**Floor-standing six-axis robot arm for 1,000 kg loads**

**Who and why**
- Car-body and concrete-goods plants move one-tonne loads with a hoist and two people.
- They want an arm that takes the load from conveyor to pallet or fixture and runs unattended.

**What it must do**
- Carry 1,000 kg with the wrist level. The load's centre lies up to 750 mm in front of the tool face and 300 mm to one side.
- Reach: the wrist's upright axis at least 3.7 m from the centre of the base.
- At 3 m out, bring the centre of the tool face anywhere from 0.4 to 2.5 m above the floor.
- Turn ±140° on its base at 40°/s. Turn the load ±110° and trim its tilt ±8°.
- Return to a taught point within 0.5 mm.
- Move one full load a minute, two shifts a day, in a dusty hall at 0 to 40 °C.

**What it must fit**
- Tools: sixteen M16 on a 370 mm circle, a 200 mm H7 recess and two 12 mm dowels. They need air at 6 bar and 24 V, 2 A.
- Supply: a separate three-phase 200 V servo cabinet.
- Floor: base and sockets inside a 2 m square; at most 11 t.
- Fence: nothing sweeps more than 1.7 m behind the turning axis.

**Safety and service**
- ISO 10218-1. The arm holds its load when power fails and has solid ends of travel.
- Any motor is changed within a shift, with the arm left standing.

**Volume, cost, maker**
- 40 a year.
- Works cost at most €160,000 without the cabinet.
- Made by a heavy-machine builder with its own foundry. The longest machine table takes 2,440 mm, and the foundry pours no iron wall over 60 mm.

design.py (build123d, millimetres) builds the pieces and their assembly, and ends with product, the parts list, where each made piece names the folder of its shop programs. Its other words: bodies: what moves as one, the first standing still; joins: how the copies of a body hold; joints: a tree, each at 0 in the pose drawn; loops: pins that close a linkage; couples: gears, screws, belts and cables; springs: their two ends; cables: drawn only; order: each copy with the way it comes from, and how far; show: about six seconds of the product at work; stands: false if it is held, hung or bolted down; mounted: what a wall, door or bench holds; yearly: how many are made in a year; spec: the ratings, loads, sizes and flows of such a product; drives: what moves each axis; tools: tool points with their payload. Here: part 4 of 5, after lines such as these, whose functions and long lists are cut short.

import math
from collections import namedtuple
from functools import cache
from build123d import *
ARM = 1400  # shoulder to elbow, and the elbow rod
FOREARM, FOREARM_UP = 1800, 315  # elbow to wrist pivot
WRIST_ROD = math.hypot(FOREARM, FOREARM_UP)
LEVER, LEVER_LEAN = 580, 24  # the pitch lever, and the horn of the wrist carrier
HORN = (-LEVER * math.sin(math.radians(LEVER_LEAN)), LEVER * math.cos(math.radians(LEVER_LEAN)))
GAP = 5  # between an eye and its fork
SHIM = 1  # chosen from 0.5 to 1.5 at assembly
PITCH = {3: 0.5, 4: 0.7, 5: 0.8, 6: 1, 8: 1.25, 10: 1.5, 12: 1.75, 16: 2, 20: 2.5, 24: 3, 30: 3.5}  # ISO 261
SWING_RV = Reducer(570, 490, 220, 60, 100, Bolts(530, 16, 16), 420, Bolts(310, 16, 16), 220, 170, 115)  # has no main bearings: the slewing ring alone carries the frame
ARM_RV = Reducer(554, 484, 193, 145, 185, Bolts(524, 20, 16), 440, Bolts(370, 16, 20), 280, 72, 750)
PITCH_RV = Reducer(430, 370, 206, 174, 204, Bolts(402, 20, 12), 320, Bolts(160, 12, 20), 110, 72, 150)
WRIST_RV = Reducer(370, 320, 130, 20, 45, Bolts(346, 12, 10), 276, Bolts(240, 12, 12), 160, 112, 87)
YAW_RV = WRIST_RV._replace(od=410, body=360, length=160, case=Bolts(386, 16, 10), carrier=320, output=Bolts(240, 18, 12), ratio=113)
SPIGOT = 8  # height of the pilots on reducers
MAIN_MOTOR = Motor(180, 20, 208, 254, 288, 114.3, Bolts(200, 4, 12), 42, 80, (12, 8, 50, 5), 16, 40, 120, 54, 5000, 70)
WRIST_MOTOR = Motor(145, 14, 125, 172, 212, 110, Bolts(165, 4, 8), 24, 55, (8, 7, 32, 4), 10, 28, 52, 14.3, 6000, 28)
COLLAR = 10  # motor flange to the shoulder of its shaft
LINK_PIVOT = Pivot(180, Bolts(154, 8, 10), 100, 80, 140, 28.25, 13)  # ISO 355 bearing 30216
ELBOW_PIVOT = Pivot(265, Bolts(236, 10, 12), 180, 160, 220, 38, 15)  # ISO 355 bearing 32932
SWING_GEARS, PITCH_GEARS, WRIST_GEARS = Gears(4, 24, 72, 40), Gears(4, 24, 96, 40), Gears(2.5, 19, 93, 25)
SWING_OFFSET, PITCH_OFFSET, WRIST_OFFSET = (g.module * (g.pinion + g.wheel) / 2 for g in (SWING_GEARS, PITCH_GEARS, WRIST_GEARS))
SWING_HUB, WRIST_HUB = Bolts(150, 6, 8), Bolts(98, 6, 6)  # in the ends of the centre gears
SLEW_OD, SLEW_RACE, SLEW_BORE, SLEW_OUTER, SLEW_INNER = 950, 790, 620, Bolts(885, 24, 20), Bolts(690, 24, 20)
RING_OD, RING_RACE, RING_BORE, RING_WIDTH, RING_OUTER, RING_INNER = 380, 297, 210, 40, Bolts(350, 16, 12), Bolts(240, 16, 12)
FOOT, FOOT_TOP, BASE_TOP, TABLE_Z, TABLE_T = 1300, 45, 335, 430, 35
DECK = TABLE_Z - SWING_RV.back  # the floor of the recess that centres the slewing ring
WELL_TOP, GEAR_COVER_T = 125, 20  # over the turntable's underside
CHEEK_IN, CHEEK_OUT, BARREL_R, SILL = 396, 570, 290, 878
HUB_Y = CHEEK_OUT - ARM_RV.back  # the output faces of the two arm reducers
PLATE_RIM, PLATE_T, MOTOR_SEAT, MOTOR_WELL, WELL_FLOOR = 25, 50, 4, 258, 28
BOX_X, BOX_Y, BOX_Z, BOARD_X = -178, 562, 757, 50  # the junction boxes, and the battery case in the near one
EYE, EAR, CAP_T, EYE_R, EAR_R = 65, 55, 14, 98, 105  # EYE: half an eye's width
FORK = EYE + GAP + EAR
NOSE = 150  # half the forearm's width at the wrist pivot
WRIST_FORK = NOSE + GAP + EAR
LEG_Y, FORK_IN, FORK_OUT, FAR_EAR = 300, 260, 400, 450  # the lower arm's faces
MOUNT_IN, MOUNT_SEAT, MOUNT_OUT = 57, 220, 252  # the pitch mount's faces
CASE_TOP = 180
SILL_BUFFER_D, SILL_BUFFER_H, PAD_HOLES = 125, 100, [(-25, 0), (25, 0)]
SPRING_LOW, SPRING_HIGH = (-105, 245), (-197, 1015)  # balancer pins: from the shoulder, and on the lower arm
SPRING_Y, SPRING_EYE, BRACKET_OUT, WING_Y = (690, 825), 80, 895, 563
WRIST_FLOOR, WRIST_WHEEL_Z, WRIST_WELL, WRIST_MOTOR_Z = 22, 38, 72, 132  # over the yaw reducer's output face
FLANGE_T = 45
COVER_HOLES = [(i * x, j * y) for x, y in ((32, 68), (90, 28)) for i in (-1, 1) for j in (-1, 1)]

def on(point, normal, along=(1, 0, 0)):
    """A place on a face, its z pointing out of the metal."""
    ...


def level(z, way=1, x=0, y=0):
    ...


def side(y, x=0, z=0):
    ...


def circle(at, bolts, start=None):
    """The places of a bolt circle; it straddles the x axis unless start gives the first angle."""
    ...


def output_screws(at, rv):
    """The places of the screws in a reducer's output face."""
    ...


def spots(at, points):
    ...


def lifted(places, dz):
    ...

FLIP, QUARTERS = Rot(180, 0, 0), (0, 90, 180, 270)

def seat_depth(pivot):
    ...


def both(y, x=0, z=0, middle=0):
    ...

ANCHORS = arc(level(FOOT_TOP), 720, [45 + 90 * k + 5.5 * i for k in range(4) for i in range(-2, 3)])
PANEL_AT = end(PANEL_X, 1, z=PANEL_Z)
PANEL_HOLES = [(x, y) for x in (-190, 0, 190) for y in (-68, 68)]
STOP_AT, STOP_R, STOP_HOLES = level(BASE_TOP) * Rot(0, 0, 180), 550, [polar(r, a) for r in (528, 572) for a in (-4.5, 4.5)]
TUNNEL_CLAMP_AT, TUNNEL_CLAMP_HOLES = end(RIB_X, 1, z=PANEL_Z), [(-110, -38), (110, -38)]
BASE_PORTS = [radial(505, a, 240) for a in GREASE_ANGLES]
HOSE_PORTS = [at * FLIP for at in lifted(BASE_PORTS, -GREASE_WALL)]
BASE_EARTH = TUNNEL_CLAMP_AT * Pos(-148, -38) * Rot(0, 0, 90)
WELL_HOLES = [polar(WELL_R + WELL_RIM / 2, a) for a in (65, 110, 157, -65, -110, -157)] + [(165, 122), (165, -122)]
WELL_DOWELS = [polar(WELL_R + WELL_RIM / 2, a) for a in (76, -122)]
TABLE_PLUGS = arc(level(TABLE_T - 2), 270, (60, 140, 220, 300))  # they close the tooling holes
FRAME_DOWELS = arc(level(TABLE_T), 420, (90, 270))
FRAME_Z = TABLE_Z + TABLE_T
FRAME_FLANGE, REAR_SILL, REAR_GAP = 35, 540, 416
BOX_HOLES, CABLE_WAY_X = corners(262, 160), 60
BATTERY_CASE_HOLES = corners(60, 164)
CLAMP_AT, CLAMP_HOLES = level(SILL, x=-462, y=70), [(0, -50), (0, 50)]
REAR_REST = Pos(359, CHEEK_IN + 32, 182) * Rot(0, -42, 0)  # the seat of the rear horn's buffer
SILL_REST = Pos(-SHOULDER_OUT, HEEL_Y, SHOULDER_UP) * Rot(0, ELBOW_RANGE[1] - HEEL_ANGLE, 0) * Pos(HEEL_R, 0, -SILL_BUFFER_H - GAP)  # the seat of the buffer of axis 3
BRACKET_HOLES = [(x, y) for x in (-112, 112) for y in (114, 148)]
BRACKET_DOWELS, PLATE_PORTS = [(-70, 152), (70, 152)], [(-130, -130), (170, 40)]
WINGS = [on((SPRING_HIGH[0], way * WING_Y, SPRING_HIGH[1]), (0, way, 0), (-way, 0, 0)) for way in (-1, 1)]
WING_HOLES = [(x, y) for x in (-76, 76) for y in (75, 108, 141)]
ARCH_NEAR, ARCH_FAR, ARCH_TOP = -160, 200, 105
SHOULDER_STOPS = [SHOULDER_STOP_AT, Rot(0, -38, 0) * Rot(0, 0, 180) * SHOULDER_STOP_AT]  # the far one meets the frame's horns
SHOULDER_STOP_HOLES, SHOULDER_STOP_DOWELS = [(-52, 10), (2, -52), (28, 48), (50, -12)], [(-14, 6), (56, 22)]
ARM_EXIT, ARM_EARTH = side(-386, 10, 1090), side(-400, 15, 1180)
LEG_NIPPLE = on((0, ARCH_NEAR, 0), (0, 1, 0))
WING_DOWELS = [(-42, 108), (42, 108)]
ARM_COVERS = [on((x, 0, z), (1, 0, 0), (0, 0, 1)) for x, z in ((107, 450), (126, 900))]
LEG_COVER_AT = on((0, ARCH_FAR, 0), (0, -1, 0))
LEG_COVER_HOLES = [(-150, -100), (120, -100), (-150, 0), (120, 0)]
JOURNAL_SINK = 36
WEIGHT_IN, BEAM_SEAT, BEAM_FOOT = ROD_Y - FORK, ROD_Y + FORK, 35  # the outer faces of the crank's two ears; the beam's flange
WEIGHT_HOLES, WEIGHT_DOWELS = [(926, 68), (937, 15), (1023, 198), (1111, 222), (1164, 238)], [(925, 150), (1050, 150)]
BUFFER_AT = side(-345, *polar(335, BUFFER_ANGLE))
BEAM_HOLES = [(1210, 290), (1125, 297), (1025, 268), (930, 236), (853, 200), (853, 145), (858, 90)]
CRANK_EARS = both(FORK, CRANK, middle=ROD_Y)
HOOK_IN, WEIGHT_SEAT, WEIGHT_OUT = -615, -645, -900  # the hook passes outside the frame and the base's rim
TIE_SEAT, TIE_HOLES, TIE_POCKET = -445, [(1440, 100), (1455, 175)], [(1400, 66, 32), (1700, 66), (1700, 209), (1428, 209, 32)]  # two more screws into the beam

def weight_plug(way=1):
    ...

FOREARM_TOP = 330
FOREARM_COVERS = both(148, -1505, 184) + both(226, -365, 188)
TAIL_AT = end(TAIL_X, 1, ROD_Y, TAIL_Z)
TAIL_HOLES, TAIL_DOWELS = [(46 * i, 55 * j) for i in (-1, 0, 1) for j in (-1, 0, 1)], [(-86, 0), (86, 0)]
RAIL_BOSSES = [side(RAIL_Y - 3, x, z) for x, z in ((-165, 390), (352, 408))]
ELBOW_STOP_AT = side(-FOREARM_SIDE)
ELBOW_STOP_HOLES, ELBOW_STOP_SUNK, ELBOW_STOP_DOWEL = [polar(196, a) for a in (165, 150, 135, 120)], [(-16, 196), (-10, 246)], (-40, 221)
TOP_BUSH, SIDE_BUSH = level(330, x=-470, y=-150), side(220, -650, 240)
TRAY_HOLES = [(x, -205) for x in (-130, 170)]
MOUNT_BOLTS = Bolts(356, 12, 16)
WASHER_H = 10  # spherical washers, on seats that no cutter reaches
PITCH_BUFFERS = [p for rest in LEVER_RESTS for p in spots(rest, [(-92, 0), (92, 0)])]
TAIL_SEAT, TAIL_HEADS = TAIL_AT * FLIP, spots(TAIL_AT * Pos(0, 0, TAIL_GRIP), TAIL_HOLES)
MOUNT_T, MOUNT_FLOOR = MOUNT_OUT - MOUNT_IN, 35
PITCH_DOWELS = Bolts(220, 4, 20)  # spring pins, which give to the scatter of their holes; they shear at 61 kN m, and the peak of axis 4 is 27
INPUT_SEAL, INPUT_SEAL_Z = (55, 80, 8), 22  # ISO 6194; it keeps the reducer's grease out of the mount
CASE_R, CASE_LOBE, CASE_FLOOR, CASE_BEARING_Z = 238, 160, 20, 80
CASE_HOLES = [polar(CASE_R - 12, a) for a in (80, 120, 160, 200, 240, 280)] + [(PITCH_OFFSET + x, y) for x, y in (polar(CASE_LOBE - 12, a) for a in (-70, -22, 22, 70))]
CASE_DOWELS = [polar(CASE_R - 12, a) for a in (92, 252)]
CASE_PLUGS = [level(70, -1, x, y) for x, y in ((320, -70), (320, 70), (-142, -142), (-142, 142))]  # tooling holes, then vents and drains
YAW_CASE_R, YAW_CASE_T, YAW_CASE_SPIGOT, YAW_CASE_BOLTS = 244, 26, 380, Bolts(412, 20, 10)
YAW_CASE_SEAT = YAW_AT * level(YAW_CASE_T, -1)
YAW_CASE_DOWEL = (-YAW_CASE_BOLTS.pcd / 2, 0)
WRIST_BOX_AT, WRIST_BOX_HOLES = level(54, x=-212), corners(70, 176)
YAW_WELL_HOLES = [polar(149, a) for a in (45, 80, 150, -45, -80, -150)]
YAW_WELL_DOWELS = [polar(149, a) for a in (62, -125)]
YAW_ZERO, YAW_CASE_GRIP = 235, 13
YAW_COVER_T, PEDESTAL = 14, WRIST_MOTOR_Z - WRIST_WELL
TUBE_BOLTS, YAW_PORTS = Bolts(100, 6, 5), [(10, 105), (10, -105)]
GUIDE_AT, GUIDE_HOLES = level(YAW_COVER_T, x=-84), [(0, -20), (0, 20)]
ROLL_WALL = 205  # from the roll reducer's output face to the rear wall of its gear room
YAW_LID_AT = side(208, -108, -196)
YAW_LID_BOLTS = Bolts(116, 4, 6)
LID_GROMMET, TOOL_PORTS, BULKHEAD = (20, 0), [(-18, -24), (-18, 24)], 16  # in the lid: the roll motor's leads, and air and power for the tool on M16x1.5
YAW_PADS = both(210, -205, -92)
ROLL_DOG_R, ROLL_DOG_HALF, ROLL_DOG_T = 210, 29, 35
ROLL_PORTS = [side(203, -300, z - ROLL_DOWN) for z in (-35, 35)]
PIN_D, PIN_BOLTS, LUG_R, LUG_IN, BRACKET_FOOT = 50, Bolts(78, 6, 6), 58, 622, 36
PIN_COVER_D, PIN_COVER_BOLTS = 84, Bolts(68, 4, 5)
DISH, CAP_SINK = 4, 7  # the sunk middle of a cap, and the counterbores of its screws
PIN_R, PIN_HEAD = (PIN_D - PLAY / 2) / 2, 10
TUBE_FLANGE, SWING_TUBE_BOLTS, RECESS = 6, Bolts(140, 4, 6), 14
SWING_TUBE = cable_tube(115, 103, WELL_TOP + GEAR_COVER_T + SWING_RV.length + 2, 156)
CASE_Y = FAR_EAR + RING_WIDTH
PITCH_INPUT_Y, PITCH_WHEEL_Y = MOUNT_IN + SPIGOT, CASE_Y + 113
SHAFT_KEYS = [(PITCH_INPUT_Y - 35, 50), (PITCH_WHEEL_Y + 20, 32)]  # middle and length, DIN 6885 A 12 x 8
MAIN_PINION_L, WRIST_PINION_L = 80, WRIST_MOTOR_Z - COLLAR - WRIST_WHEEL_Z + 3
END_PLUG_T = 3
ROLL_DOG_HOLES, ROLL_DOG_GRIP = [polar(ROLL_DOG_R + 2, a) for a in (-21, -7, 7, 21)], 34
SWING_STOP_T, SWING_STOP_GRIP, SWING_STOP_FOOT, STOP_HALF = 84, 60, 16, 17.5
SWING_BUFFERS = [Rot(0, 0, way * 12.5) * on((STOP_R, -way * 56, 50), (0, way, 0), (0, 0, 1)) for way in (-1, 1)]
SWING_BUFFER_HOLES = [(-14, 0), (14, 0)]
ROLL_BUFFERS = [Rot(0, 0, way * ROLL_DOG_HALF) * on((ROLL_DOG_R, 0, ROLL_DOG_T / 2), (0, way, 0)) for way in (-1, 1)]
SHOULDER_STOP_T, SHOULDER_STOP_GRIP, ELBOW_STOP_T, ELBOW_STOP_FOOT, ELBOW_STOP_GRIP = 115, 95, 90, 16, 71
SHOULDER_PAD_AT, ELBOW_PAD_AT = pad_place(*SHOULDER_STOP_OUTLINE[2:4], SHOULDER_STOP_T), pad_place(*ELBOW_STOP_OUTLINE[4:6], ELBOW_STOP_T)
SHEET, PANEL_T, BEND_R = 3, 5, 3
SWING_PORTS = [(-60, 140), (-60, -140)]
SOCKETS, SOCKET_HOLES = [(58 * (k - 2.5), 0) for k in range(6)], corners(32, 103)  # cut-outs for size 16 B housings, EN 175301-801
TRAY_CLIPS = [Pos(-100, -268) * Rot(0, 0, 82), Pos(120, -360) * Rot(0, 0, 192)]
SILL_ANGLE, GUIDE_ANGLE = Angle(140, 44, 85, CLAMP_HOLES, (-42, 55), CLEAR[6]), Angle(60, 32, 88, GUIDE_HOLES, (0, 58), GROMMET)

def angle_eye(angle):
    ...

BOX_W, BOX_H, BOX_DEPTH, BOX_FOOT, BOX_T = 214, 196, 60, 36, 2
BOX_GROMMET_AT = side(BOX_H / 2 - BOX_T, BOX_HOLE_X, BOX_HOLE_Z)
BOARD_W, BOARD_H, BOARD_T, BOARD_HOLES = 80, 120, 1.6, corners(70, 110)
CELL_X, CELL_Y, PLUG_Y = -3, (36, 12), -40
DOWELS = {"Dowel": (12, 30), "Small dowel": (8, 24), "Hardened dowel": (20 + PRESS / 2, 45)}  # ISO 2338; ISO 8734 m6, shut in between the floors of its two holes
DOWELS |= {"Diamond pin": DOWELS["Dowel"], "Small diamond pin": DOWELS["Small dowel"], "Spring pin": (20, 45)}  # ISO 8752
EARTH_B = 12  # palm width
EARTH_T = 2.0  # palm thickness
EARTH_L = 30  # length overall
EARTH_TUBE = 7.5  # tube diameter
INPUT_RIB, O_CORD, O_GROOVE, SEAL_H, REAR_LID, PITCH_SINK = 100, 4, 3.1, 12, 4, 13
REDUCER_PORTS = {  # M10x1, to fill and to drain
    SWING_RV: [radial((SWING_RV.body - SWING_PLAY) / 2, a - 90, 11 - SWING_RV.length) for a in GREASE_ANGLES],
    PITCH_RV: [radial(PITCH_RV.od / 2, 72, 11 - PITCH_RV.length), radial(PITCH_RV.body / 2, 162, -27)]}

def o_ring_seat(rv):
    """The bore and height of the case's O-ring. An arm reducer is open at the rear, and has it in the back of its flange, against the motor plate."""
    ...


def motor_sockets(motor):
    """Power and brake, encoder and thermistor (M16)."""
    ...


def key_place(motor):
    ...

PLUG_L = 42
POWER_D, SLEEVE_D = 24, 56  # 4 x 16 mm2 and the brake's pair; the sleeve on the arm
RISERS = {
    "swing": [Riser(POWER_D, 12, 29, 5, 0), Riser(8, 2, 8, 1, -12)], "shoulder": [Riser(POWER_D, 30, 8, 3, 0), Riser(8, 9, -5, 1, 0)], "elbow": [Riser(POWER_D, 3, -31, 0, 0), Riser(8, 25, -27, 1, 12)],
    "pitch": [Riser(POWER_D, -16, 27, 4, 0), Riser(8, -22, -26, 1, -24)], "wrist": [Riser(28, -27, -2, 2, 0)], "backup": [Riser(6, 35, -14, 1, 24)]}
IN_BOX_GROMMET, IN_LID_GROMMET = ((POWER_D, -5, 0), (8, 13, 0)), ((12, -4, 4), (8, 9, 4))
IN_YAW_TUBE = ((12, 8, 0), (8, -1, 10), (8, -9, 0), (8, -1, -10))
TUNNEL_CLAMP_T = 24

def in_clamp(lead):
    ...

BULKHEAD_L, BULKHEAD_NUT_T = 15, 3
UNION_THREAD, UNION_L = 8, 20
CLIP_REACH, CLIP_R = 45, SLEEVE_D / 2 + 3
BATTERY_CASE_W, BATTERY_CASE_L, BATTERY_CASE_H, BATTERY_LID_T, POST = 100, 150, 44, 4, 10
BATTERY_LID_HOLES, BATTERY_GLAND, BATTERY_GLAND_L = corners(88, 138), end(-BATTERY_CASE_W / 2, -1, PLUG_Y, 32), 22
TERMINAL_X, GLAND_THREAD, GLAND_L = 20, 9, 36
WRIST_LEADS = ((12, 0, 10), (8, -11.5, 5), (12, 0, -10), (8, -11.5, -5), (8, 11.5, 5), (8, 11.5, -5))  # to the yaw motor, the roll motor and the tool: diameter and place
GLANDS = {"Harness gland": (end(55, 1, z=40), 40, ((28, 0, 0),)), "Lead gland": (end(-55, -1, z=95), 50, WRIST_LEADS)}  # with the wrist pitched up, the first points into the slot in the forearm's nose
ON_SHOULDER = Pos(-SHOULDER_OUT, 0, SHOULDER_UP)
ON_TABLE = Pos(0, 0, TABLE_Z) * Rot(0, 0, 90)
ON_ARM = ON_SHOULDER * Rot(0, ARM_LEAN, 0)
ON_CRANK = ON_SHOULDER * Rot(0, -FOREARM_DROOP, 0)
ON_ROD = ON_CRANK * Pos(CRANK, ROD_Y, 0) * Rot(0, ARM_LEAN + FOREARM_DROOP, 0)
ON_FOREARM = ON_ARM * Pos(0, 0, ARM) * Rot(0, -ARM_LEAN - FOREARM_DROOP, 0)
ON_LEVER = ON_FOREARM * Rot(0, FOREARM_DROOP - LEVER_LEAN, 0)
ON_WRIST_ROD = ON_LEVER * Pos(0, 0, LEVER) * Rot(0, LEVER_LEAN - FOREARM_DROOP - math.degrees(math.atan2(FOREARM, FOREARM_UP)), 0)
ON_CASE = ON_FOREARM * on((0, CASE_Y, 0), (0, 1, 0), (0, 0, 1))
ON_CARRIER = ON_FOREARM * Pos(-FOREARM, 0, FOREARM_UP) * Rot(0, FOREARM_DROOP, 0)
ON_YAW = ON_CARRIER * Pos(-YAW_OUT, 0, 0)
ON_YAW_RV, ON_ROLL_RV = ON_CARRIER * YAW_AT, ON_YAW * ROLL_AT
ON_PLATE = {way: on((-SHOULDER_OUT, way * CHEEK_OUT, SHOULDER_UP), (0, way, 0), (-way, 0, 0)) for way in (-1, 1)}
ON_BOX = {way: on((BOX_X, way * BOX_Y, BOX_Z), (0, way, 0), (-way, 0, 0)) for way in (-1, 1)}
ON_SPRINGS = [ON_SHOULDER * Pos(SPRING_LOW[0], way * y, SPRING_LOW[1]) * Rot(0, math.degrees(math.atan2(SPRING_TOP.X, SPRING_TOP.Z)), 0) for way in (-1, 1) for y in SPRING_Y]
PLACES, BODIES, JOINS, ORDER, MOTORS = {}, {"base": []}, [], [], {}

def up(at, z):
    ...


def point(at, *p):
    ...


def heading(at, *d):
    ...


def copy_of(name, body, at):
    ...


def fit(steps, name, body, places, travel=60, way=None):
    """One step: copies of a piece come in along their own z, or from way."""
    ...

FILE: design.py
def fit_unit(steps, parts, way, travel):
    copies = [copy_of(*part) for part in parts]
    steps.append({"put": copies, "from": way, "travel": travel})
    return copies


def fit_group(steps, name, group, way, travel):
    steps += [{"group": name, "steps": group}, {"put": ["@" + name], "from": way, "travel": travel}]


def screw(steps, size, length, body, places):
    fit(steps, f"Screw M{size}x{length}", body, places, length + 5)


def screw_on_washers(steps, length, body, places):
    fit(steps, "Spherical washer", body, places, 20)
    screw(steps, 20, length, body, lifted(places, WASHER_H))


def dowel(steps, body, host, places, name="Hardened dowel"):
    for at in places:
        JOINS.append([fit(steps, name, body, up(at, -DOWELS[name][1] / 2), 30), host, "press"])


def dowel_pair(steps, body, host, places, names):
    """A round dowel, and a diamond pin whose relief faces it."""
    first, second = places
    dowel(steps, body, host, [first], names[0])
    dowel(steps, body, host, [on(second.position, Plane(second).z_dir, first.position - second.position)], names[1])


def fit_ports(steps, body, fill, vent):
    fit(steps, "Grease nipple", body, fill, 15)
    fit(steps, "Vent plug", body, vent, 15)


def fit_earth(steps, body, at):
    fit(steps, "Earth lug", body, at, 15)
    screw(steps, 6, 12, body, up(at, EARTH_T))


def fit_clip(steps, body, at, sheet):
    fit(steps, "Harness clip", body, at)
    screw(steps, 6, 16, body, up(at, 3))
    fit(steps, "Lock nut", body, up(at, -sheet) * FLIP, 15)


def fit_bearing(steps, face, host, outer, inner, size=LINK_PIVOT):
    """A taper roller bearing and its seal, into an eye."""
    kind = "Pivot" if size == LINK_PIVOT else "Large"
    at = up(face, -seat_depth(size))
    cup, _ = fit_unit(steps, [(f"{kind} bearing cup", outer, at), (f"{kind} bearing cone", inner, at)], heading(face), 65)
    JOINS.extend([[cup, host, "press"], [fit(steps, f"{kind} seal", outer, face, 25), host, "press"]])


def fit_stub(steps, name, face, body, pivot, travel, length=35, sink=0):
    fit(steps, "Pivot shim" if pivot == LINK_PIVOT else "Large shim", body, face, 45)
    fit(steps, name, body, up(face, SHIM), travel)
    screw(steps, pivot.bolts.size, length, body, circle(up(face, SHIM + CAP_T - sink), pivot.bolts))


def fit_cap(steps, face, body, name="Pivot cap", pivot=LINK_PIVOT, travel=110):
    fit_stub(steps, name, face, body, pivot, travel, 25 if pivot == LINK_PIVOT else 30, CAP_SINK)
    fit(steps, "Grease nipple", body, up(face, SHIM + CAP_T - DISH), 15)


def fit_reducer(steps, axis, kind, rv, at, bodies, gear_at, way, travel):
    """bodies: those of the case, the carrier and the input gear."""
    group = []
    copies = fit_unit(group, [(f"{kind} reducer {part}", body, place) for part, body, place in zip(("case", "carrier", "input gear"), bodies, (at, at, gear_at))], way, travel)
    JOINS.append([fit(group, f"{kind} output seal", bodies[0], up(at, -SPIGOT), 100), copies[0], "press"])
    o_ring = fit(group, f"{kind} reducer O-ring", bodies[0], up(at, o_ring_seat(rv)[1]), 200, heading(at, 0, 0, 1 if rv == PITCH_RV else -1))
    if rv != ARM_RV:
        JOINS.append([o_ring, copies[0], "press"])  # stretched into its groove
    fit_group(steps, f"{axis} reducer", group, way, travel)
    return copies


def fit_motor(steps, axis, motor, at, body, pinion_name=None, turn=0):
    """A motor with its key, O-ring and pinion; turn sets the rotor so that the teeth mesh."""
    kind, rotor, group, shaft = "Main" if motor == MAIN_MOTOR else "Wrist", f"{axis} rotor", [], at * Rot(0, 0, turn)
    copies = fit_unit(group, [(f"{kind} motor stator", body, at), (f"{kind} motor rotor", rotor, shaft), (f"{kind} motor brake", body, at), (f"{kind} motor encoder", body, at)], heading(at), 100)
    fit(group, f"{kind} motor O-ring", body, up(at, 1.2), 100, heading(at * FLIP))
    fit(group, "Key {}x{}x{}".format(*motor.key), rotor, shaft * key_place(motor), 20)
    gear = None
    if pinion_name:
        hub, length, size = up(shaft, -COLLAR) * FLIP, MAIN_PINION_L if motor == MAIN_MOTOR else WRIST_PINION_L, motor.end_screw
        gear = fit(group, pinion_name, rotor, hub, 90)
        fit(group, f"{kind} end plug", rotor, up(hub, length), 50)
        screw(group, size, 35 if motor == MAIN_MOTOR else 60, rotor, up(hub, length + END_PLUG_T))
    fit_group(steps, f"{axis} motor", group, heading(at), 130)
    screw(steps, motor.bolts.size, 35 if motor == MAIN_MOTOR else 25, body, circle(up(at, motor.flange), motor.bolts))
    plugs = [at * socket for socket, _ in motor_sockets(motor)]
    for name, plug in zip(("Power plug" if motor == MAIN_MOTOR else "Wrist power plug", "Encoder plug"), plugs):
        fit(steps, name, body, plug, 60 if name == "Power plug" else 16)
    MOTORS[axis] = {"at": at, "on": body, "by": copies[:2], "pinion": gear, "plugs": lifted(plugs, PLUG_L)}


def fit_cover(steps, body, at):
    fit(steps, "Arm cover", body, at, 40)
    screw(steps, 6, 12, body, spots(up(at, SHEET), COVER_HOLES))


def fit_pad(steps, name, body, at, travel=21, holes=PAD_HOLES):
    fit(steps, name, body, at, travel)
    fit(steps, "Screw M6x16", body, spots(up(at, 6), holes), travel)


def fit_bracket(steps, name, body, at, pin):
    """A balancer bracket with the cover on its inner lug."""
    group, lug = [], up(pin, LUG_IN - BRACKET_OUT) * FLIP
    bracket = fit(group, name, body, at)
    fit(group, "Pin cover", body, lug, 20)
    screw(group, 5, 12, body, circle(up(lug, SHEET), PIN_COVER_BOLTS))
    fit_group(steps, f"{bracket} with its cover", group, heading(at), 60)


ABOVE, BELOW, NEAR, FAR = [0, 0, 1], [0, 0, -1], [0, -1, 0], [0, 1, 0]
SWING_WHEEL_Z = WELL_TOP + GEAR_COVER_T - COLLAR - MAIN_PINION_L + 3
SLEW_RISE = 8
SLEW_H = TABLE_Z - DECK - SLEW_RISE

# Axis 1
fit(ORDER, "Base", "base", Location())
fit_ports(ORDER, "base", *BASE_PORTS)
fit_unit(ORDER, [("Slewing ring outer", "base", level(DECK)), ("Slewing ring inner", "frame", level(DECK))], ABOVE, 200)
screw(ORDER, 20, 90, "base", circle(level(DECK + 60), SLEW_OUTER))
SWING = fit_reducer(ORDER, "swing", "Swing", SWING_RV, ON_TABLE, ("base", "frame", "swing input"), ON_TABLE, ABOVE, SWING_RV.length + 20)
JOINS.append([fit(ORDER[-2]["steps"], "Swing tube seal", "base", up(ON_TABLE, -SWING_RV.length) * FLIP, 20), SWING[0], "press"])
# A dial gauge on the inner ring sets the case true to the slewing ring, within 0.02, before its screws are tightened; the discs then centre carrier and turntable
screw(ORDER, 16, 70, "base", circle(up(ON_TABLE, -SWING_RV.front), SWING_RV.case))
HOSE_ENDS = [(port, ON_TABLE * at) for port, at in zip(HOSE_PORTS, REDUCER_PORTS[SWING_RV])]
for at in sum(HOSE_ENDS, ()):
    fit(ORDER, "Hose union", "base", at, 15)  # through the open sole, before the base is anchored
fit(ORDER, "Swing stop", "base", STOP_AT)
screw(ORDER, 16, 80, "base", spots(up(STOP_AT, SWING_STOP_GRIP), STOP_HOLES))
for at in SWING_BUFFERS:
    fit_pad(ORDER, "Swing buffer", "base", STOP_AT * at, 125, SWING_BUFFER_HOLES)
bench = []
fit(bench, "Turntable", "frame", ON_TABLE)
fit(bench, "Vent plug", "frame", [ON_TABLE * at for at in TABLE_PLUGS], 15)
dowel_pair(bench, "frame", "Turntable-1", spots(up(ON_TABLE, WELL_TOP), WELL_DOWELS), ("Small dowel", "Small diamond pin"))
dowel_pair(bench, "frame", "Turntable-1", [ON_TABLE * at for at in FRAME_DOWELS], ("Dowel", "Diamond pin"))
fit_group(ORDER, "turntable", bench, ABOVE, 100)
screw(ORDER, 16, 60, "frame", circle(up(ON_TABLE, TABLE_T), SWING_RV.output))
fit(ORDER, "Swing wheel", "swing input", up(ON_TABLE, SWING_WHEEL_Z), 90)
screw(ORDER, 8, 50, "swing input", circle(up(ON_TABLE, SWING_WHEEL_Z + SWING_GEARS.width), SWING_HUB))
fit(ORDER, "Swing gear cover", "frame", up(ON_TABLE, WELL_TOP))
lid = up(ON_TABLE, WELL_TOP + GEAR_COVER_T)
screw(ORDER, 8, 30, "frame", spots(lid, WELL_HOLES))
fit_ports(ORDER, "frame", *spots(lid, SWING_PORTS))
bench = []
fit(bench, "Swing cable tube", "frame", lid)
JOINS.append([fit(bench, "Swing tube bush", "frame", up(lid, SWING_TUBE.outside[0][1] - 6) * FLIP, 30), "Swing cable tube-1", "press"])
fit_group(ORDER, "swing cable tube", bench, ABOVE, 390)
screw(ORDER, 6, 16, "frame", circle(up(lid, TUBE_FLANGE), SWING_TUBE_BOLTS))
JOINS.append([fit(ORDER, "Cable grip", "frame", level(TABLE_Z + WELL_TOP + GEAR_COVER_T + 4), 40), "Swing cable tube-1", "press"])
fit(ORDER, "Frame", "frame", Location(), 200)
screw(ORDER, 20, 100, "frame", circle(level(FRAME_Z + FRAME_FLANGE), SLEW_INNER))
fit_motor(ORDER, "swing", MAIN_MOTOR, lid * Pos(SWING_OFFSET, 0) * Rot(0, 0, 90), "frame", "Main pinion", 180 / SWING_GEARS.pinion - 90)
fit(ORDER, "Harness bracket", "frame", CLAMP_AT)
screw(ORDER, 6, 12, "frame", spots(up(CLAMP_AT, SHEET), CLAMP_HOLES))
SILL_CLIP = CLAMP_AT * angle_eye(SILL_ANGLE)
fit_clip(ORDER, "frame", SILL_CLIP, SHEET)
fit(ORDER, "Sill buffer", "frame", SILL_REST)
fit_pad(ORDER, "Shoulder buffer", "frame", ON_SHOULDER * REAR_REST, 100)

# Axes 2 and 3
bench, crank = [], []
fit(bench, "Lower arm", "lower arm", ON_ARM)
fit_bearing(bench, ON_ARM * side(-LEG_Y), "Lower arm-1", "lower arm", "crank", ELBOW_PIVOT)
fit(bench, "Grease nipple", "lower arm", ON_ARM * LEG_NIPPLE, 15)
fit_earth(bench, "lower arm", ON_ARM * ARM_EARTH)
JOINS.append([fit(bench, "Cable bush", "lower arm", ON_ARM * ARM_EXIT), "Lower arm-1", "press"])
fit(bench, "Leg cover", "lower arm", ON_ARM * LEG_COVER_AT)
screw(bench, 6, 12, "lower arm", spots(up(ON_ARM * LEG_COVER_AT, SHEET), LEG_COVER_HOLES))
for at in ARM_COVERS:
    fit_cover(bench, "lower arm", ON_ARM * at)
fit(crank, "Crank", "crank", ON_CRANK)
fit_stub(crank, "Crank journal", ON_CRANK * side(JOURNAL_SINK - HUB_Y), "crank", ELBOW_PIVOT, 145)
fit(crank, "Crank buffer", "crank", ON_CRANK * BUFFER_AT)
screw(crank, 10, 20, "crank", up(ON_CRANK * BUFFER_AT, 35))
fit_group(bench, "crank", crank, NEAR, 70)
fit_group(ORDER, "lower arm", bench, ABOVE, 600)
ARM_DRIVES = {}
for axis, way, link, on_link in (("shoulder", 1, "lower arm", ON_ARM), ("elbow", -1, "crank", ON_CRANK)):
    plate, output = ON_PLATE[way], on_link * side(way * HUB_Y) * FLIP
    case = up(plate, HUB_Y - CHEEK_OUT) * FLIP
    ARM_DRIVES[axis] = fit_reducer(ORDER, axis, "Arm", ARM_RV, case, ("frame", link, f"{axis} rotor"), up(plate, MOTOR_SEAT - COLLAR) * Rot(0, 0, -90), heading(plate), 220)
    PLACES["Arm reducer carrier"][-1] = output
    screw(ORDER, 20, 200, link, circle(up(output, 22 - ARM_RV.length) * FLIP, ARM_RV.output))
    fit(ORDER, "Motor plate", "frame", plate)
    screw(ORDER, 16, 90, "frame", circle(up(plate, PLATE_RIM), ARM_RV.case))
    fit_ports(ORDER, "frame", *spots(up(plate, PLATE_T), PLATE_PORTS))
    fit_motor(ORDER, axis, MAIN_MOTOR, up(plate, MOTOR_SEAT) * Rot(0, 0, -90), "frame")

# The forearm with the drive of axis 4
bench, lever = [], []
fit(bench, "Forearm", "forearm", ON_FOREARM)
for face in both(NOSE, -FOREARM, FOREARM_UP):
    fit_bearing(bench, ON_FOREARM * face, "Forearm-1", "forearm", "wrist carrier")
fit_bearing(bench, ON_FOREARM * side(GAP - FORK_IN), "Forearm-1", "forearm", "lower arm", ELBOW_PIVOT)
dowel(bench, "forearm", "Forearm-1", spots(ON_FOREARM * TAIL_AT, TAIL_DOWELS), "Dowel")
for at in (TOP_BUSH, SIDE_BUSH):
    JOINS.append([fit(bench, "Cable bush", "forearm", ON_FOREARM * at), "Forearm-1", "press"])
fit(bench, "Forearm tail", "forearm", ON_FOREARM, 40, heading(ON_FOREARM * TAIL_AT))
screw(bench, 20, 100, "forearm", [ON_FOREARM * at for at in TAIL_HEADS])
screw(bench, 10, 20, "forearm", [ON_FOREARM * at for at in RAIL_BOSSES])
for at in PITCH_BUFFERS:
    fit(bench, "Pitch buffer", "forearm", ON_FOREARM * at, 20)
fit(lever, "Pitch lever", "pitch lever", ON_LEVER)
along = up(ON_CASE, -CASE_Y)  # the elbow axis, from the middle plane toward the far side
PITCH_DRIVE = fit_reducer(lever, "pitch", "Pitch", PITCH_RV, ON_LEVER * side(MOUNT_IN), ("pitch lever", "forearm", "pitch input"), up(along, PITCH_INPUT_Y), NEAR, 220)
PLACES["Pitch reducer carrier"][-1] = up(along, MOUNT_IN)
screw(lever, 12, 40, "pitch lever", circle(ON_LEVER * side(MOUNT_IN - PITCH_RV.back + PITCH_SINK), PITCH_RV.case))
fit_ports(lever, "pitch lever", *[ON_LEVER * side(MOUNT_IN) * at for at in REDUCER_PORTS[PITCH_RV]])
fit_group(bench, "pitch lever", lever, heading(ON_FOREARM), 560)
mount = []
fit(mount, "Pitch mount", "forearm", up(along, MOUNT_IN))
JOINS.append([fit(mount, "Pitch input seal", "forearm", up(along, MOUNT_IN + INPUT_SEAL_Z), 30, NEAR), "Pitch mount-1", "press"])
dowel(mount, "forearm", "Pitch mount-1", circle(up(along, MOUNT_IN) * FLIP, PITCH_DOWELS), "Spring pin")
fit_group(bench, "pitch mount", mount, FAR, 230)
screw(bench, 16, 40, "forearm", circle(up(along, MOUNT_OUT - 17), MOUNT_BOLTS))
screw(bench, 20, 65, "forearm", circle(up(along, MOUNT_IN + MOUNT_FLOOR), PITCH_RV.output))
dowel(bench, "forearm", "Forearm-1", spots(ON_FOREARM * ELBOW_STOP_AT, [ELBOW_STOP_DOWEL]))
fit(bench, "Elbow stop", "forearm", ON_FOREARM * ELBOW_STOP_AT)
screw(bench, 16, 35, "forearm", spots(up(ON_FOREARM * ELBOW_STOP_AT, ELBOW_STOP_FOOT), ELBOW_STOP_HOLES))
screw(bench, 16, 90, "forearm", spots(up(ON_FOREARM * ELBOW_STOP_AT, ELBOW_STOP_GRIP), ELBOW_STOP_SUNK))
fit_pad(bench, "Elbow buffer pad", "forearm", ON_FOREARM * ELBOW_STOP_AT * ELBOW_PAD_AT)
fit_group(ORDER, "forearm", bench, heading(ON_ARM), 500)
fit_cap(ORDER, ON_ARM * side(-FORK_OUT, z=ARM), "lower arm", "Elbow cap", ELBOW_PIVOT, 210)
fit(ORDER, "Elbow sleeve", "forearm", up(along, MOUNT_OUT), 230)
seat = ON_ARM * side(FAR_EAR, z=ARM)
fit_unit(ORDER, [("Elbow bearing outer", "lower arm", seat), ("Elbow bearing inner", "forearm", up(along, FAR_EAR))], FAR, 40)
screw(ORDER, 12, 60, "lower arm", circle(up(seat, RING_WIDTH), RING_OUTER))
bench = []
fit(bench, "Pitch shaft", "pitch input", along)
fit(bench, "Key 12x8x50", "pitch input", along * on((16, 0, SHAFT_KEYS[0][0]), (1, 0, 0), (0, 0, 1)), 20)
case = []
fit(case, "Pitch gear case", "forearm", ON_CASE)
fit(case, "Vent plug", "forearm", [ON_CASE * at for at in CASE_PLUGS], 15)
fit_group(ORDER, "pitch gear case", case, FAR, 60)
screw(ORDER, 12, 280, "forearm", circle(up(ON_CASE, CASE_FLOOR), RING_INNER))
fit_group(ORDER, "pitch shaft", bench, FAR, 700)
seat = up(ON_CASE, CASE_BEARING_Z)
outer, inner = fit_unit(ORDER, [("Shaft bearing outer", "forearm", seat), ("Shaft bearing inner", "pitch input", seat)], FAR, 110)
JOINS += [[outer, "Pitch gear case-1", "press"], [inner, "Pitch shaft-1", "press"]]
fit(ORDER, "Key 12x8x32", "pitch input", along * on((16, 0, SHAFT_KEYS[1][0]), (1, 0, 0), (0, 0, 1)), 20)
fit(ORDER, "Pitch wheel", "pitch input", up(along, PITCH_WHEEL_Y), 80)
fit(ORDER, "End washer", "pitch input", up(along, PITCH_WHEEL_Y + PITCH_GEARS.width), 30)
screw(ORDER, 16, 25, "pitch input", up(along, PITCH_WHEEL_Y + PITCH_GEARS.width + END_PLUG_T))
dowel_pair(ORDER, "forearm", "Pitch gear case-1", spots(up(ON_CASE, CASE_TOP), CASE_DOWELS), ("Small dowel", "Small diamond pin"))
fit(ORDER, "Pitch gear cover", "forearm", up(ON_CASE, CASE_TOP))
lid = up(ON_CASE, CASE_TOP + GEAR_COVER_T)
screw(ORDER, 8, 30, "forearm", spots(lid, CASE_HOLES))
fit(ORDER, "Grease nipple", "forearm", lid * Pos(-150, 0), 15)
fit_motor(ORDER, "pitch", MAIN_MOTOR, lid * Pos(PITCH_OFFSET, 0) * Rot(0, 0, 90), "forearm", "Main pinion", 180 / PITCH_GEARS.pinion - 90)

# The elbow rod
bench = []
fit(bench, "Elbow rod", "elbow rod", ON_ROD)
ends = [(ON_ROD * face, body) for z, body in ((0, "crank"), (ARM, "forearm")) for face in both(EYE, z=z)]
for face, body in ends:
    fit_bearing(bench, face, "Elbow rod-1", "elbow rod", body)
fit_group(ORDER, "elbow rod", bench, heading(ON_CRANK, 1, 0, 0), 560)
for ear, (_, body) in zip([link * at for link in (ON_CRANK, ON_FOREARM) for at in CRANK_EARS], ends):
    fit_cap(ORDER, ear, body)

# The wrist: axis 6, then axis 5
bench, roll = [], []
fit(bench, "Yaw housing", "yaw housing", ON_YAW)
JOINS.append([fit(bench, "Wrist tube seal", "yaw housing", up(ON_ROLL_RV, -ROLL_WALL - 11) * FLIP, 200, heading(ON_ROLL_RV)), "Yaw housing-1", "press"])
rear = up(ON_ROLL_RV, -WRIST_RV.length) * FLIP
ROLL = fit_reducer(roll, "roll", "Wrist", WRIST_RV, ON_ROLL_RV, ("yaw housing", "tool flange", "roll input"), rear, heading(ON_ROLL_RV), 100)
fit(roll, "Wrist wheel", "roll input", up(rear, WRIST_WHEEL_Z))
screw(roll, 6, 35, "roll input", circle(up(rear, WRIST_WHEEL_Z + WRIST_GEARS.width), WRIST_HUB))
fit_group(bench, "roll drive", roll, heading(ON_ROLL_RV), 180)
screw(bench, 10, 40, "yaw housing", circle(up(ON_ROLL_RV, -WRIST_RV.front), WRIST_RV.case))
flange, seat = [], up(ON_ROLL_RV, -ROLL_DOG_T)
fit(flange, "Roll dog", "tool flange", seat)
for at in ROLL_BUFFERS:
    fit(flange, "Roll buffer", "tool flange", seat * at, 20)
fit(flange, "Tool flange", "tool flange", ON_ROLL_RV)
screw(flange, 10, 50, "tool flange", spots(up(ON_ROLL_RV, ROLL_DOG_GRIP), ROLL_DOG_HOLES))
fit_group(bench, "tool flange", flange, heading(ON_ROLL_RV), 60)
screw(bench, 12, 45, "tool flange", circle(up(ON_ROLL_RV, FLANGE_T - 17), WRIST_RV.output))
fit(bench, "Roll cable tube", "tool flange", up(ON_ROLL_RV, FLANGE_T - RECESS), 280)
screw(bench, 5, 12, "tool flange", circle(up(ON_ROLL_RV, FLANGE_T - RECESS + TUBE_FLANGE), TUBE_BOLTS))
fit_motor(bench, "roll", WRIST_MOTOR, up(rear, WRIST_MOTOR_Z) * Pos(WRIST_OFFSET, 0) * Rot(0, 0, 90), "yaw housing", "Wrist pinion", -90)
fit_ports(bench, "yaw housing", *[ON_YAW * at for at in ROLL_PORTS])
panel, YAW_LID = [], ON_YAW * YAW_LID_AT
fit(panel, "Yaw lid", "yaw housing", YAW_LID)
for name, at in zip(("Tool air coupler", "Tool socket"), spots(YAW_LID, TOOL_PORTS)):
    fit(panel, name, "yaw housing", up(at, SHEET), 20)
    fit(panel, "Bulkhead nut", "yaw housing", at * FLIP, 20)
fit_group(bench, "yaw lid", panel, FAR, 60)
screw(bench, 6, 12, "yaw housing", circle(up(YAW_LID, SHEET), YAW_LID_BOLTS))
JOINS.append([fit(bench, "Lid grommet", "yaw housing", YAW_LID * Pos(*LID_GROMMET), 15), "Yaw lid-1", "press"])
for at in YAW_PADS:
    fit_pad(bench, "Yaw buffer pad", "yaw housing", ON_YAW * at)
YAW = fit_reducer(bench, "yaw", "Yaw", YAW_RV, ON_YAW_RV, ("yaw housing", "wrist carrier", "yaw input"), ON_YAW_RV, ABOVE, 140)
JOINS.append([fit(bench[-2]["steps"], "Wrist tube seal", "yaw housing", up(ON_YAW_RV, -YAW_RV.length) * FLIP, 20), YAW[0], "press"])
screw(bench, 10, 40, "yaw housing", circle(up(ON_YAW_RV, -YAW_RV.front), YAW_RV.case))
carrier, seat = [], ON_CARRIER * YAW_CASE_SEAT
fit(carrier, "Wrist carrier", "wrist carrier", ON_CARRIER)
dowel(carrier, "wrist carrier", "Wrist carrier-1", spots(seat, [YAW_CASE_DOWEL]), "Small dowel")
fit(carrier, "Yaw gear case", "wrist carrier", ON_YAW_RV, 180, heading(seat))
screw(carrier, 10, 30, "wrist carrier", circle(up(seat, YAW_CASE_GRIP), YAW_CASE_BOLTS))
dowel_pair(carrier, "wrist carrier", "Yaw gear case-1", spots(up(ON_YAW_RV, WRIST_WELL), YAW_WELL_DOWELS), ("Small dowel", "Small diamond pin"))
fit_group(bench, "wrist carrier", carrier, ABOVE, 110)
screw(bench, 12, 40, "wrist carrier", output_screws(up(ON_YAW_RV, WRIST_FLOOR), YAW_RV))
fit(bench, "Wrist wheel", "yaw input", up(ON_YAW_RV, WRIST_WHEEL_Z))
screw(bench, 6, 35, "yaw input", circle(up(ON_YAW_RV, WRIST_WHEEL_Z + WRIST_GEARS.width), WRIST_HUB))
fit(bench, "Yaw gear cover", "wrist carrier", up(ON_YAW_RV, WRIST_WELL))
bench[-1] = {"put": bench[-1]["put"], "path": [[0, 0, 80], [-300, 0, 0]]}
lid = up(ON_YAW_RV, WRIST_WELL + YAW_COVER_T)
fit(bench, "Screw M8x25", "wrist carrier", spots(lid, YAW_WELL_HOLES), 90)
fit_ports(bench, "wrist carrier", *spots(lid, YAW_PORTS))
fit(bench, "Yaw cable tube", "wrist carrier", lid, 230)
screw(bench, 5, 12, "wrist carrier", circle(up(lid, TUBE_FLANGE), TUBE_BOLTS))
YAW_GRIP = up(ON_YAW, WRIST_WELL + YAW_COVER_T + 4)
JOINS.append([fit(bench, "Wrist cable grip", "wrist carrier", YAW_GRIP, 40), "Yaw cable tube-1", "press"])
fit_motor(bench, "yaw", WRIST_MOTOR, ON_YAW_RV * Pos(WRIST_OFFSET, 0, WRIST_MOTOR_Z) * Rot(0, 0, -90), "wrist carrier", "Wrist pinion", 90)
GUIDE = up(ON_YAW_RV, WRIST_WELL) * GUIDE_AT * Rot(0, 0, 180)
fit(bench, "Wrist cable guide", "wrist carrier", GUIDE, 30)
screw(bench, 6, 12, "wrist carrier", spots(up(GUIDE, SHEET), GUIDE_HOLES))
JOINS.append([fit(bench, "Guide grommet", "wrist carrier", up(GUIDE * angle_eye(GUIDE_ANGLE), -SHEET), 15), "Wrist cable guide-1", "press"])
box, WRIST_BOX = [], ON_CARRIER * WRIST_BOX_AT
fit(box, "Wrist terminal box", "wrist carrier", WRIST_BOX)
for name, (at, *_) in GLANDS.items():
    fit(box, name, "wrist carrier", WRIST_BOX * at, 20)
fit_group(bench, "terminal box", box, [1, 0, 0], 200)
screw(bench, 6, 16, "wrist carrier", spots(up(WRIST_BOX, 6), WRIST_BOX_HOLES))
fit_group(ORDER, "wrist", bench, [-1, 0, 0], 300)
for face in both(WRIST_FORK):
    fit_cap(ORDER, ON_CARRIER * face, "wrist carrier")
bench = []
fit(bench, "Wrist rod", "wrist rod", ON_WRIST_ROD)
ends = [(ON_WRIST_ROD * face, body) for z, body in ((0, "pitch lever"), (WRIST_ROD, "wrist carrier")) for face in both(EYE, z=z)]
for face, body in ends:
    fit_bearing(bench, face, "Wrist rod-1", "wrist rod", body)
fit_group(ORDER, "wrist rod", bench, ABOVE, 220)
for ear, (_, body) in zip([ON_LEVER * at for at in both(FORK, z=LEVER)] + [ON_CARRIER * at for at in both(FORK, *HORN)], ends):
    fit_cap(ORDER, ear, body)

# Shoulder stops, counterweight and balancers; these go in uncharged
for seat in [ON_ARM * at for at in SHOULDER_STOPS]:
    dowel(ORDER, "lower arm", "Lower arm-1", spots(seat, SHOULDER_STOP_DOWELS))
    fit(ORDER, "Shoulder stop", "lower arm", seat)
    screw(ORDER, 16, 120, "lower arm", spots(up(seat, SHOULDER_STOP_GRIP), SHOULDER_STOP_HOLES))
    fit_pad(ORDER, "Shoulder buffer pad", "lower arm", seat * SHOULDER_PAD_AT)
fit(ORDER, "Weight beam", "crank", ON_CRANK, 520, heading(ON_CRANK, 1, 0, 0))
screw_on_washers(ORDER, 70, "crank", [ON_CRANK * on((x, BEAM_SEAT + BEAM_FOOT, z), FAR) for x, z in BEAM_HOLES])

for way, name, host in ((1, "Counterweight", "Crank-1"), (-1, "Far counterweight", "Weight beam-1")):
    dowel(ORDER, "crank", host, [ON_CRANK * side(way * WEIGHT_IN, *p) for p in WEIGHT_DOWELS], "Dowel")
    fit(ORDER, name, "crank", ON_CRANK, 60, [0, -way, 0])
    screw_on_washers(ORDER, 300, "crank", [ON_CRANK * side(way * WEIGHT_SEAT, *p) for p in WEIGHT_HOLES])
    screw_on_washers(ORDER, 100, "crank", [ON_CRANK * side(way * TIE_SEAT, *p) for p in TIE_HOLES])
    screw(ORDER, 20, 30, "crank", ON_CRANK * weight_plug(way))
for way, hand, plate, wing, springs in ((-1, "Near", "Motor plate-2", WINGS[0], (1, 2)), (1, "Far", "Motor plate-1", WINGS[1], (3, 4))):
    low, high = up(ON_PLATE[way], PLATE_T), ON_ARM * wing
    pins = low * Pos(-way * SPRING_LOW[0], SPRING_LOW[1], BRACKET_OUT - CHEEK_OUT - PLATE_T), up(high, BRACKET_OUT - WING_Y)
    dowel(ORDER, "frame", plate, spots(low, BRACKET_DOWELS))
    dowel(ORDER, "lower arm", "Lower arm-1", spots(high, WING_DOWELS))
    fit_bracket(ORDER, f"{hand} lower bracket", "frame", low, pins[0])
    screw(ORDER, 16, 55, "frame", spots(up(low, BRACKET_FOOT), BRACKET_HOLES))
    fit_bracket(ORDER, "Upper bracket", "lower arm", high, pins[1])
    screw(ORDER, 16, 60, "lower arm", spots(up(high, BRACKET_FOOT), WING_HOLES))
    for k in springs:
        at = ON_SPRINGS[k - 1]
        fit_unit(ORDER, [("Balancer cylinder", f"balancer {k}", at), ("Balancer rod", f"balancer rod {k}", at), ("Balancer boot", f"balancer {k}", at)], heading(at, -1, 0, 0.1), 150)
    for body, at in zip(("frame", "lower arm"), pins):
        fit(ORDER, "Balancer pin", body, at, 280)
        screw(ORDER, 6, 20, body, circle(up(at, PIN_HEAD), PIN_BOLTS))

# Harness fittings and covers
bench, BATTERY_CASE = [], ON_BOX[-1] * Pos(BOARD_X, 0)
fit(bench, "Battery case", "frame", BATTERY_CASE)
fit(bench, "Battery gland", "frame", BATTERY_CASE * BATTERY_GLAND, 15)
fit(bench, "Battery board", "frame", up(BATTERY_CASE, POST))
fit(bench, "Screw M3x6", "frame", spots(up(BATTERY_CASE, POST + BOARD_T), BOARD_HOLES), 40)
fit(bench, "Battery case lid", "frame", up(BATTERY_CASE, BATTERY_CASE_H), 20)
screw(bench, 4, 10, "frame", spots(up(BATTERY_CASE, BATTERY_CASE_H + BATTERY_LID_T), BATTERY_LID_HOLES))
fit_group(ORDER, "battery case", bench, NEAR, 60)
fit(ORDER, "Screw M4x10", "frame", spots(up(BATTERY_CASE, SHEET), BATTERY_CASE_HOLES))
for at in ON_BOX.values():
    hood = fit(ORDER, "Junction box", "frame", at, 80)
    screw(ORDER, 6, 12, "frame", spots(up(at, BOX_T), BOX_HOLES))
    JOINS.append([fit(ORDER, "Box grommet", "frame", at * BOX_GROMMET_AT, 15), hood, "press"])
tray = up(ON_FOREARM, FOREARM_TOP)
bench, ELBOW_CLIPS = [], [up(tray, PANEL_T) * at for at in TRAY_CLIPS]
fit(bench, "Cable tray", "forearm", tray)
for at in ELBOW_CLIPS:
    fit_clip(bench, "forearm", at, PANEL_T)
fit_group(ORDER, "cable tray", bench, heading(tray), 60)
screw(ORDER, 6, 12, "forearm", spots(up(tray, PANEL_T), TRAY_HOLES))
for at in FOREARM_COVERS:
    fit_cover(ORDER, "forearm", ON_FOREARM * at)
fit_earth(ORDER, "base", BASE_EARTH)
fit(ORDER, "Tunnel clamp", "base", TUNNEL_CLAMP_AT, 160)
screw(ORDER, 6, 35, "base", spots(up(TUNNEL_CLAMP_AT, TUNNEL_CLAMP_T), TUNNEL_CLAMP_HOLES))
fit(ORDER, "Connector panel", "base", PANEL_AT)
screw(ORDER, 6, 12, "base", spots(up(PANEL_AT, PANEL_T), PANEL_HOLES))
for at in spots(up(PANEL_AT, PANEL_T), SOCKETS):
    fit(ORDER, "Panel socket", "base", at, 30)
    screw(ORDER, 4, 8, "base", spots(up(at, 4), SOCKET_HOLES))
for at in ANCHORS:
    ORDER.append({"put": [copy_of("Anchor bolt", "base", at)], "path": [[0, 0, 2 * FOOT_TOP], point(at)[:2] + [0]]})


# ================================================================ harness
def via(body, at, *stations):
    """Stations of a cable, each a point and a direction in the frame at."""
    return [[body, point(at, *p), heading(at, *d)] for p, d in stations]


def plugged(axis, k):
    return via(MOTORS[axis]["on"], MOTORS[axis]["plugs"][k], ((0, 0, 0), (0, 0, -1)))


def riser(lead):
    """From its socket through the tunnel's clamp, and up the swing tube to the grip; the metre between clamp and grip takes the twist."""
    (_, x, y, socket, lift), (u, v) = lead, in_clamp(lead)
    return (via("base", PANEL_AT, ((SOCKETS[socket][0], lift, -9), BELOW)) + via("base", TUNNEL_CLAMP_AT, ((u, v, TUNNEL_CLAMP_T), BELOW), ((u, v, -30), BELOW))
            + via("base", Location(), ((135 + x, y, 66 + x), (-1, 0, 0)), ((x, y, 195), ABOVE)) + via("frame", Location(), ((x, y, 585), ABOVE)))


def earthed(body, at, way=-1):
    """The crimp of the earth lug at this place."""
    return via(body, at, ((EARTH_L - EARTH_B / 2, 0, EARTH_TUBE / 2), (way, 0, 0)))


def cable(d, *runs, finish="black rubber"):
    return {"d": d, "finish": finish, "through": [station for run in runs for station in run]}


def through_box(way, k):
    """Out of the frame into a junction box, and up to the motor above it."""
    x = BOX_X + way * (CABLE_WAY_X - 18 * k)
    return (via("frame", Location(), ((x, way * 420, BOX_Z - 18), (0, way, 0)), ((x, way * 500, BOX_Z - 18), (0, way, 0)))
            + via("frame", ON_BOX[way] * BOX_GROMMET_AT, ((*IN_BOX_GROMMET[k][1:], 0), ABOVE)))


def clipped(body, at, way=1, u=0, v=0):
    """In a harness clip, u and v off its middle."""
    return via(body, at, ((CLIP_REACH + u, 0, CLIP_R + v), (0, way, 0)))


def from_box(k):
    """A lead from the wrist's terminals out through their gland."""
    return via("wrist carrier", WRIST_BOX * GLANDS["Lead gland"][0], *[((*WRIST_LEADS[k][1:], z), ABOVE) for z in (TERMINAL_X - 55, GLAND_L)])


def down_yaw_tube(k):
    _, x, y = IN_YAW_TUBE[k]
    return (from_box(2 + k) + via("wrist carrier", GUIDE * angle_eye(GUIDE_ANGLE), ((y, -x, 0), BELOW)) + via("wrist carrier", YAW_GRIP, ((x, y, 0), BELOW), ((x, y, -30), BELOW))
            + via("yaw housing", ON_YAW, ((x, y, -135), BELOW), ((-55, y, -x - 200), (-1, 0, -0.5))))


def through_lid(place, *heights):
    return via("yaw housing", YAW_LID, *[((*place, z), ABOVE) for z in heights])


SLEEVED = [(RISERS["pitch"][0], 14, 0), (RISERS["pitch"][1], 4, 19), (RISERS["wrist"][0], -12, 0)]  # the three cables in the arm's sleeve, and their places in it
SILVER, EARTH_LEAD = "#b9bec6 paint", "#7fa028 plastic"
CABLES = [
    cable(POWER_D, riser(RISERS["swing"][0]), via("frame", Location(), ((-170, 50, 760), (-1, 0, 0.3)), ((-250, 120, 805), (0, 1, 0.4))), plugged("swing", 0)),
    cable(8, riser(RISERS["swing"][1]), via("frame", Location(), ((-190, 60, 820), (-1, 0, 0.3)), ((-260, 135, 870), (0, 1, 0.2))), plugged("swing", 1)),
    *[cable(lead.d, riser(lead), via("frame", Location(), ((-50 + 10 * k, 30 - 15 * k, 700 + 20 * k), (-1, 0.4, 0.2)), ((-190 - 20 * k, 170, 730), (-0.5, 1, 0))), through_box(1, k), plugged("shoulder", k))
      for k, lead in enumerate(RISERS["shoulder"])],
    *[cable(lead.d, riser(lead), through_box(-1, k), plugged("elbow", k)) for k, lead in enumerate(RISERS["elbow"])],
    cable(6, riser(RISERS["backup"][0]), via("frame", ON_BOX[-1], ((-78, -22, -140), ABOVE), ((-78, -22, -5), ABOVE)), via("frame", BATTERY_CASE * BATTERY_GLAND, ((0, 0, BATTERY_GLAND_L), BELOW), ((0, 0, -30), BELOW)),
          via("frame", BATTERY_CASE, ((0, PLUG_Y, POST + BOARD_T + 2), BELOW))),
    cable(6, via("base", PANEL_AT, ((SOCKETS[1][0], 33, -9), BELOW), ((SOCKETS[1][0] + 29, 33, -38), (1, 0, 0)), ((SOCKETS[2][0], 33, -9), ABOVE))),
    *[cable(lead.d, riser(lead), via("frame", Location(), ((-205, 15 + u, 720 + v), (-1, 0.15, 0.1))), clipped("frame", SILL_CLIP, 1, u, v)) for lead, u, v in SLEEVED],
    cable(SLEEVE_D, clipped("frame", SILL_CLIP), via("lower arm", ON_ARM, ((-110, 20, ARCH_TOP), ABOVE), ((-110, 20, ARCH_TOP + 120), ABOVE)), finish=SILVER),
    cable(SLEEVE_D, via("lower arm", ON_ARM, ((-110, 20, ARCH_TOP + 120), ABOVE), ((-10, -100, 850), (0.1, -0.3, 1)), ((10, -340, 1088), (0, -1, 0.2)), ((10, -390, 1092), NEAR)), finish=SILVER),
    cable(SLEEVE_D, via("lower arm", ON_ARM, ((10, -390, 1092), NEAR), ((-10, -560, 1270), (-0.15, 0, 1))), clipped("forearm", ELBOW_CLIPS[1], -1), clipped("forearm", ELBOW_CLIPS[0]), finish=SILVER),
    *[cable(lead.d, clipped("forearm", ELBOW_CLIPS[0], 1, u, v),
            via("forearm", ON_FOREARM, ((-340, -172, 380 + 18 * k), (-1, 0.3, 0)), ((-472 + 21 * k, -135 - 8 * k, 315), (-0.1, 0, -1)), ((-650, 170, 232 + 18 * k), FAR), ((-650, 235, 232 + 18 * k), FAR),
                ((-300, 340, 260 + 18 * k), (1, 0.2, 0)), ((210 + 18 * k, 560, 280), (0.3, 1, 0)), ((250 + 18 * k, 850 + 70 * k, 270), FAR)), plugged("pitch", k)) for k, (lead, u, v) in enumerate(SLEEVED[:2])],
    cable(28, clipped("forearm", ELBOW_CLIPS[0], 1, *SLEEVED[2][1:]),
          via("forearm", ON_FOREARM, ((-355, -198, 400), (-1, 0.25, 0)), ((-470, -162, 315), (-0.15, 0.05, -1)), ((-750, 0, 180), (-1, 0, 0)), ((-1470, 0, 120), (-1, 0, 0)), ((-1680, 0, 240), (-0.5, 0, 1))),
          via("wrist carrier", WRIST_BOX * GLANDS["Harness gland"][0], ((0, 0, GLAND_L), BELOW), ((0, 0, TERMINAL_X - 55), BELOW))),
    *[cable(WRIST_LEADS[k][0], from_box(k), via("wrist carrier", ON_CARRIER, ((-350 + 6 * k, 52 + 14 * k, 160), (-0.6, 1, 0)), ((-450, 125 + 14 * k, 165), (-1, 0.7, 0.1)), ((-560, 215 - 20 * k, 220 + 40 * k), (-0.4, 0.3, 1))), plugged("yaw", k))
      for k in (0, 1)],
    *[cable(d, down_yaw_tube(k), through_lid((LID_GROMMET[0] + x, y), -58, 7), via("yaw housing", ON_YAW, ((40 * k - 45, 275, -300), (0.4, 0, -1))), plugged("roll", k)) for k, (d, x, y) in enumerate(IN_LID_GROMMET)],
    *[cable(IN_YAW_TUBE[k][0], down_yaw_tube(k), through_lid(port, -45, SHEET - BULKHEAD_L)) for k, port in enumerate(TOOL_PORTS, 2)],
    cable(7, via("base", PANEL_AT, ((SOCKETS[0][0] - 8, 30, -9), BELOW)), earthed("base", BASE_EARTH), finish=EARTH_LEAD),
    cable(7, via("lower arm", ON_ARM, ((28, -375, 1104), NEAR), ((70, -420, 1150), ABOVE)), earthed("lower arm", ON_ARM * ARM_EARTH), finish=EARTH_LEAD),
    *[cable(8, via("base", wall, ((0, 0, UNION_L), ABOVE)), via("base", reducer, ((0, 0, UNION_L), BELOW)), finish="white plastic") for wall, reducer in HOSE_ENDS],  # grease hoses to and from the swing reducer
]


# ================================================================ parts list
IVORY, BLACK, SLATE = "#e6e9d8 paint", "#17181c paint", "#474e62 paint"
MADE = {
    ("ductile iron", IVORY): ["Base", "Turntable", "Frame", "Motor plate", "Lower arm", "Crank", "Elbow rod", "Wrist rod", "Forearm", "Forearm tail", "Pitch mount", "Pitch lever", "Pitch gear case",
                              "Wrist carrier", "Yaw gear case", "Yaw gear cover", "Yaw housing", "Near lower bracket", "Far lower bracket", "Upper bracket"],
    ("cast steel", IVORY): ["Counterweight", "Far counterweight", "Weight beam"],
    ("alloy steel 42CrMo4", "blackened steel"): ["Pivot cap", "Elbow cap", "Crank journal", "Balancer pin", "Pitch shaft"],
    ("steel C45", "blackened steel"): ["Elbow sleeve", "Swing cable tube", "Yaw cable tube", "Roll cable tube", "Tool flange", "Swing stop", "Roll dog", "Shoulder stop", "Elbow stop"],
    ("case-hardening steel 16MnCr5", "ground steel"): ["Main pinion", "Wrist pinion", "Swing wheel", "Pitch wheel", "Wrist wheel"],
    ("mild steel S235", IVORY): ["Swing gear cover", "Pitch gear cover", "Connector panel"],
    ("mild steel S235", SLATE): ["Arm cover", "Yaw lid"],
    ("mild steel S235", BLACK): ["Leg cover", "Cable tray", "Pin cover"],
    ("steel DC01", BLACK): ["Harness bracket", "Wrist cable guide", "Junction box"],
    ("steel DC01", "bright steel"): ["Pivot shim", "Large shim"],
    ("FR4", "green plastic"): ["Battery board"],
    ("alloy steel 42CrMo4", "bright steel"): ["Main end plug", "Wrist end plug"],
}
PIECES = {name: {"folder": name.lower().replace(" ", "_"), "material": material, "finish": finish} for (material, finish), names in MADE.items() for name in names}


def buy(name, sold_as, grams, finish="ground steel", material="steel", threads=()):
    PIECES[name] = {"bought": sold_as, "material": material, "finish": finish, "grams": grams} | ({"threads": list(threads)} if threads else {})


def thread(at, size, length, male=False, pitch=0):
    return {"male": male, "d": size, "pitch": pitch or PITCH[size], "from": point(at), "to": point(at, 0, 0, -length)}


# All screws but the earth screws, whose seats stay bare, and those of the battery case, whose polycarbonate it would crack, go in with thread locker, which also seals those that reach a grease room; gear covers, the yaw lid, reducer output faces and the cable tubes' flanges lie on liquid gasket.
PIECES |= {name: {"bought": f"ISO4762 {name.split()[1]} 12.9", "finish": "blackened steel"} for name in PLACES if name.startswith("Screw")}
PIECES["Screw M10x40"]["finish"] = IVORY
PIECES |= {name: {"bought": "ISO2338 {}x{}".format(*DOWELS[name])} for name in ("Dowel", "Small dowel")} | {"Lock nut": {"bought": "ISO7040 M6"}}
buy("Spherical washer", "spherical washer DIN 6319 C 21 with conical seat D 23.2, hardened", 48, "blackened steel")
buy("Hardened dowel", "hardened dowel pin ISO 8734, 20 m6 x 45", 109, material="bearing steel 100Cr6")
for name, grams in (("Diamond pin", 22), ("Small diamond pin", 8)):
    buy(name, "diamond locating pin (relieved dowel), hardened and ground, {} x {}".format(*DOWELS[name]), grams, material="bearing steel 100Cr6")
buy("Spring pin", "slotted spring pin ISO 8752, heavy duty, 20 x 45", 66, "blackened steel", "spring steel")
buy("Anchor bolt", "hexagon foundation bolt M30, class 10.9", 520, "zinc steel", threads=[thread(level(0), 30, FOOT_TOP, True)])
# For the same life a cycloidal reducer's torque goes with its mean speed to the power -0.3; in an emergency stop it bears five times its torque at 15 rpm.
REDUCERS = {  # N m at 15 rpm, the axis's mean rpm over a work cycle, peak N m, kg of case, carrier and input gear, finish
    "Swing": (SWING_RV, 10000, 5, 25000, (92, 116, 20), "blackened steel"), "Arm": (ARM_RV, 20000, 3, 50000, (62, 166, 4.5), IVORY), "Pitch": (PITCH_RV, 10600, 1.5, 27000, (47, 96, 4.5), "blackened steel"),
    "Yaw": (YAW_RV, 5000, 5, 12500, (28, 55, 7), IVORY), "Wrist": (WRIST_RV, 2500, 5, 6300, (22, 32, 6), IVORY)}
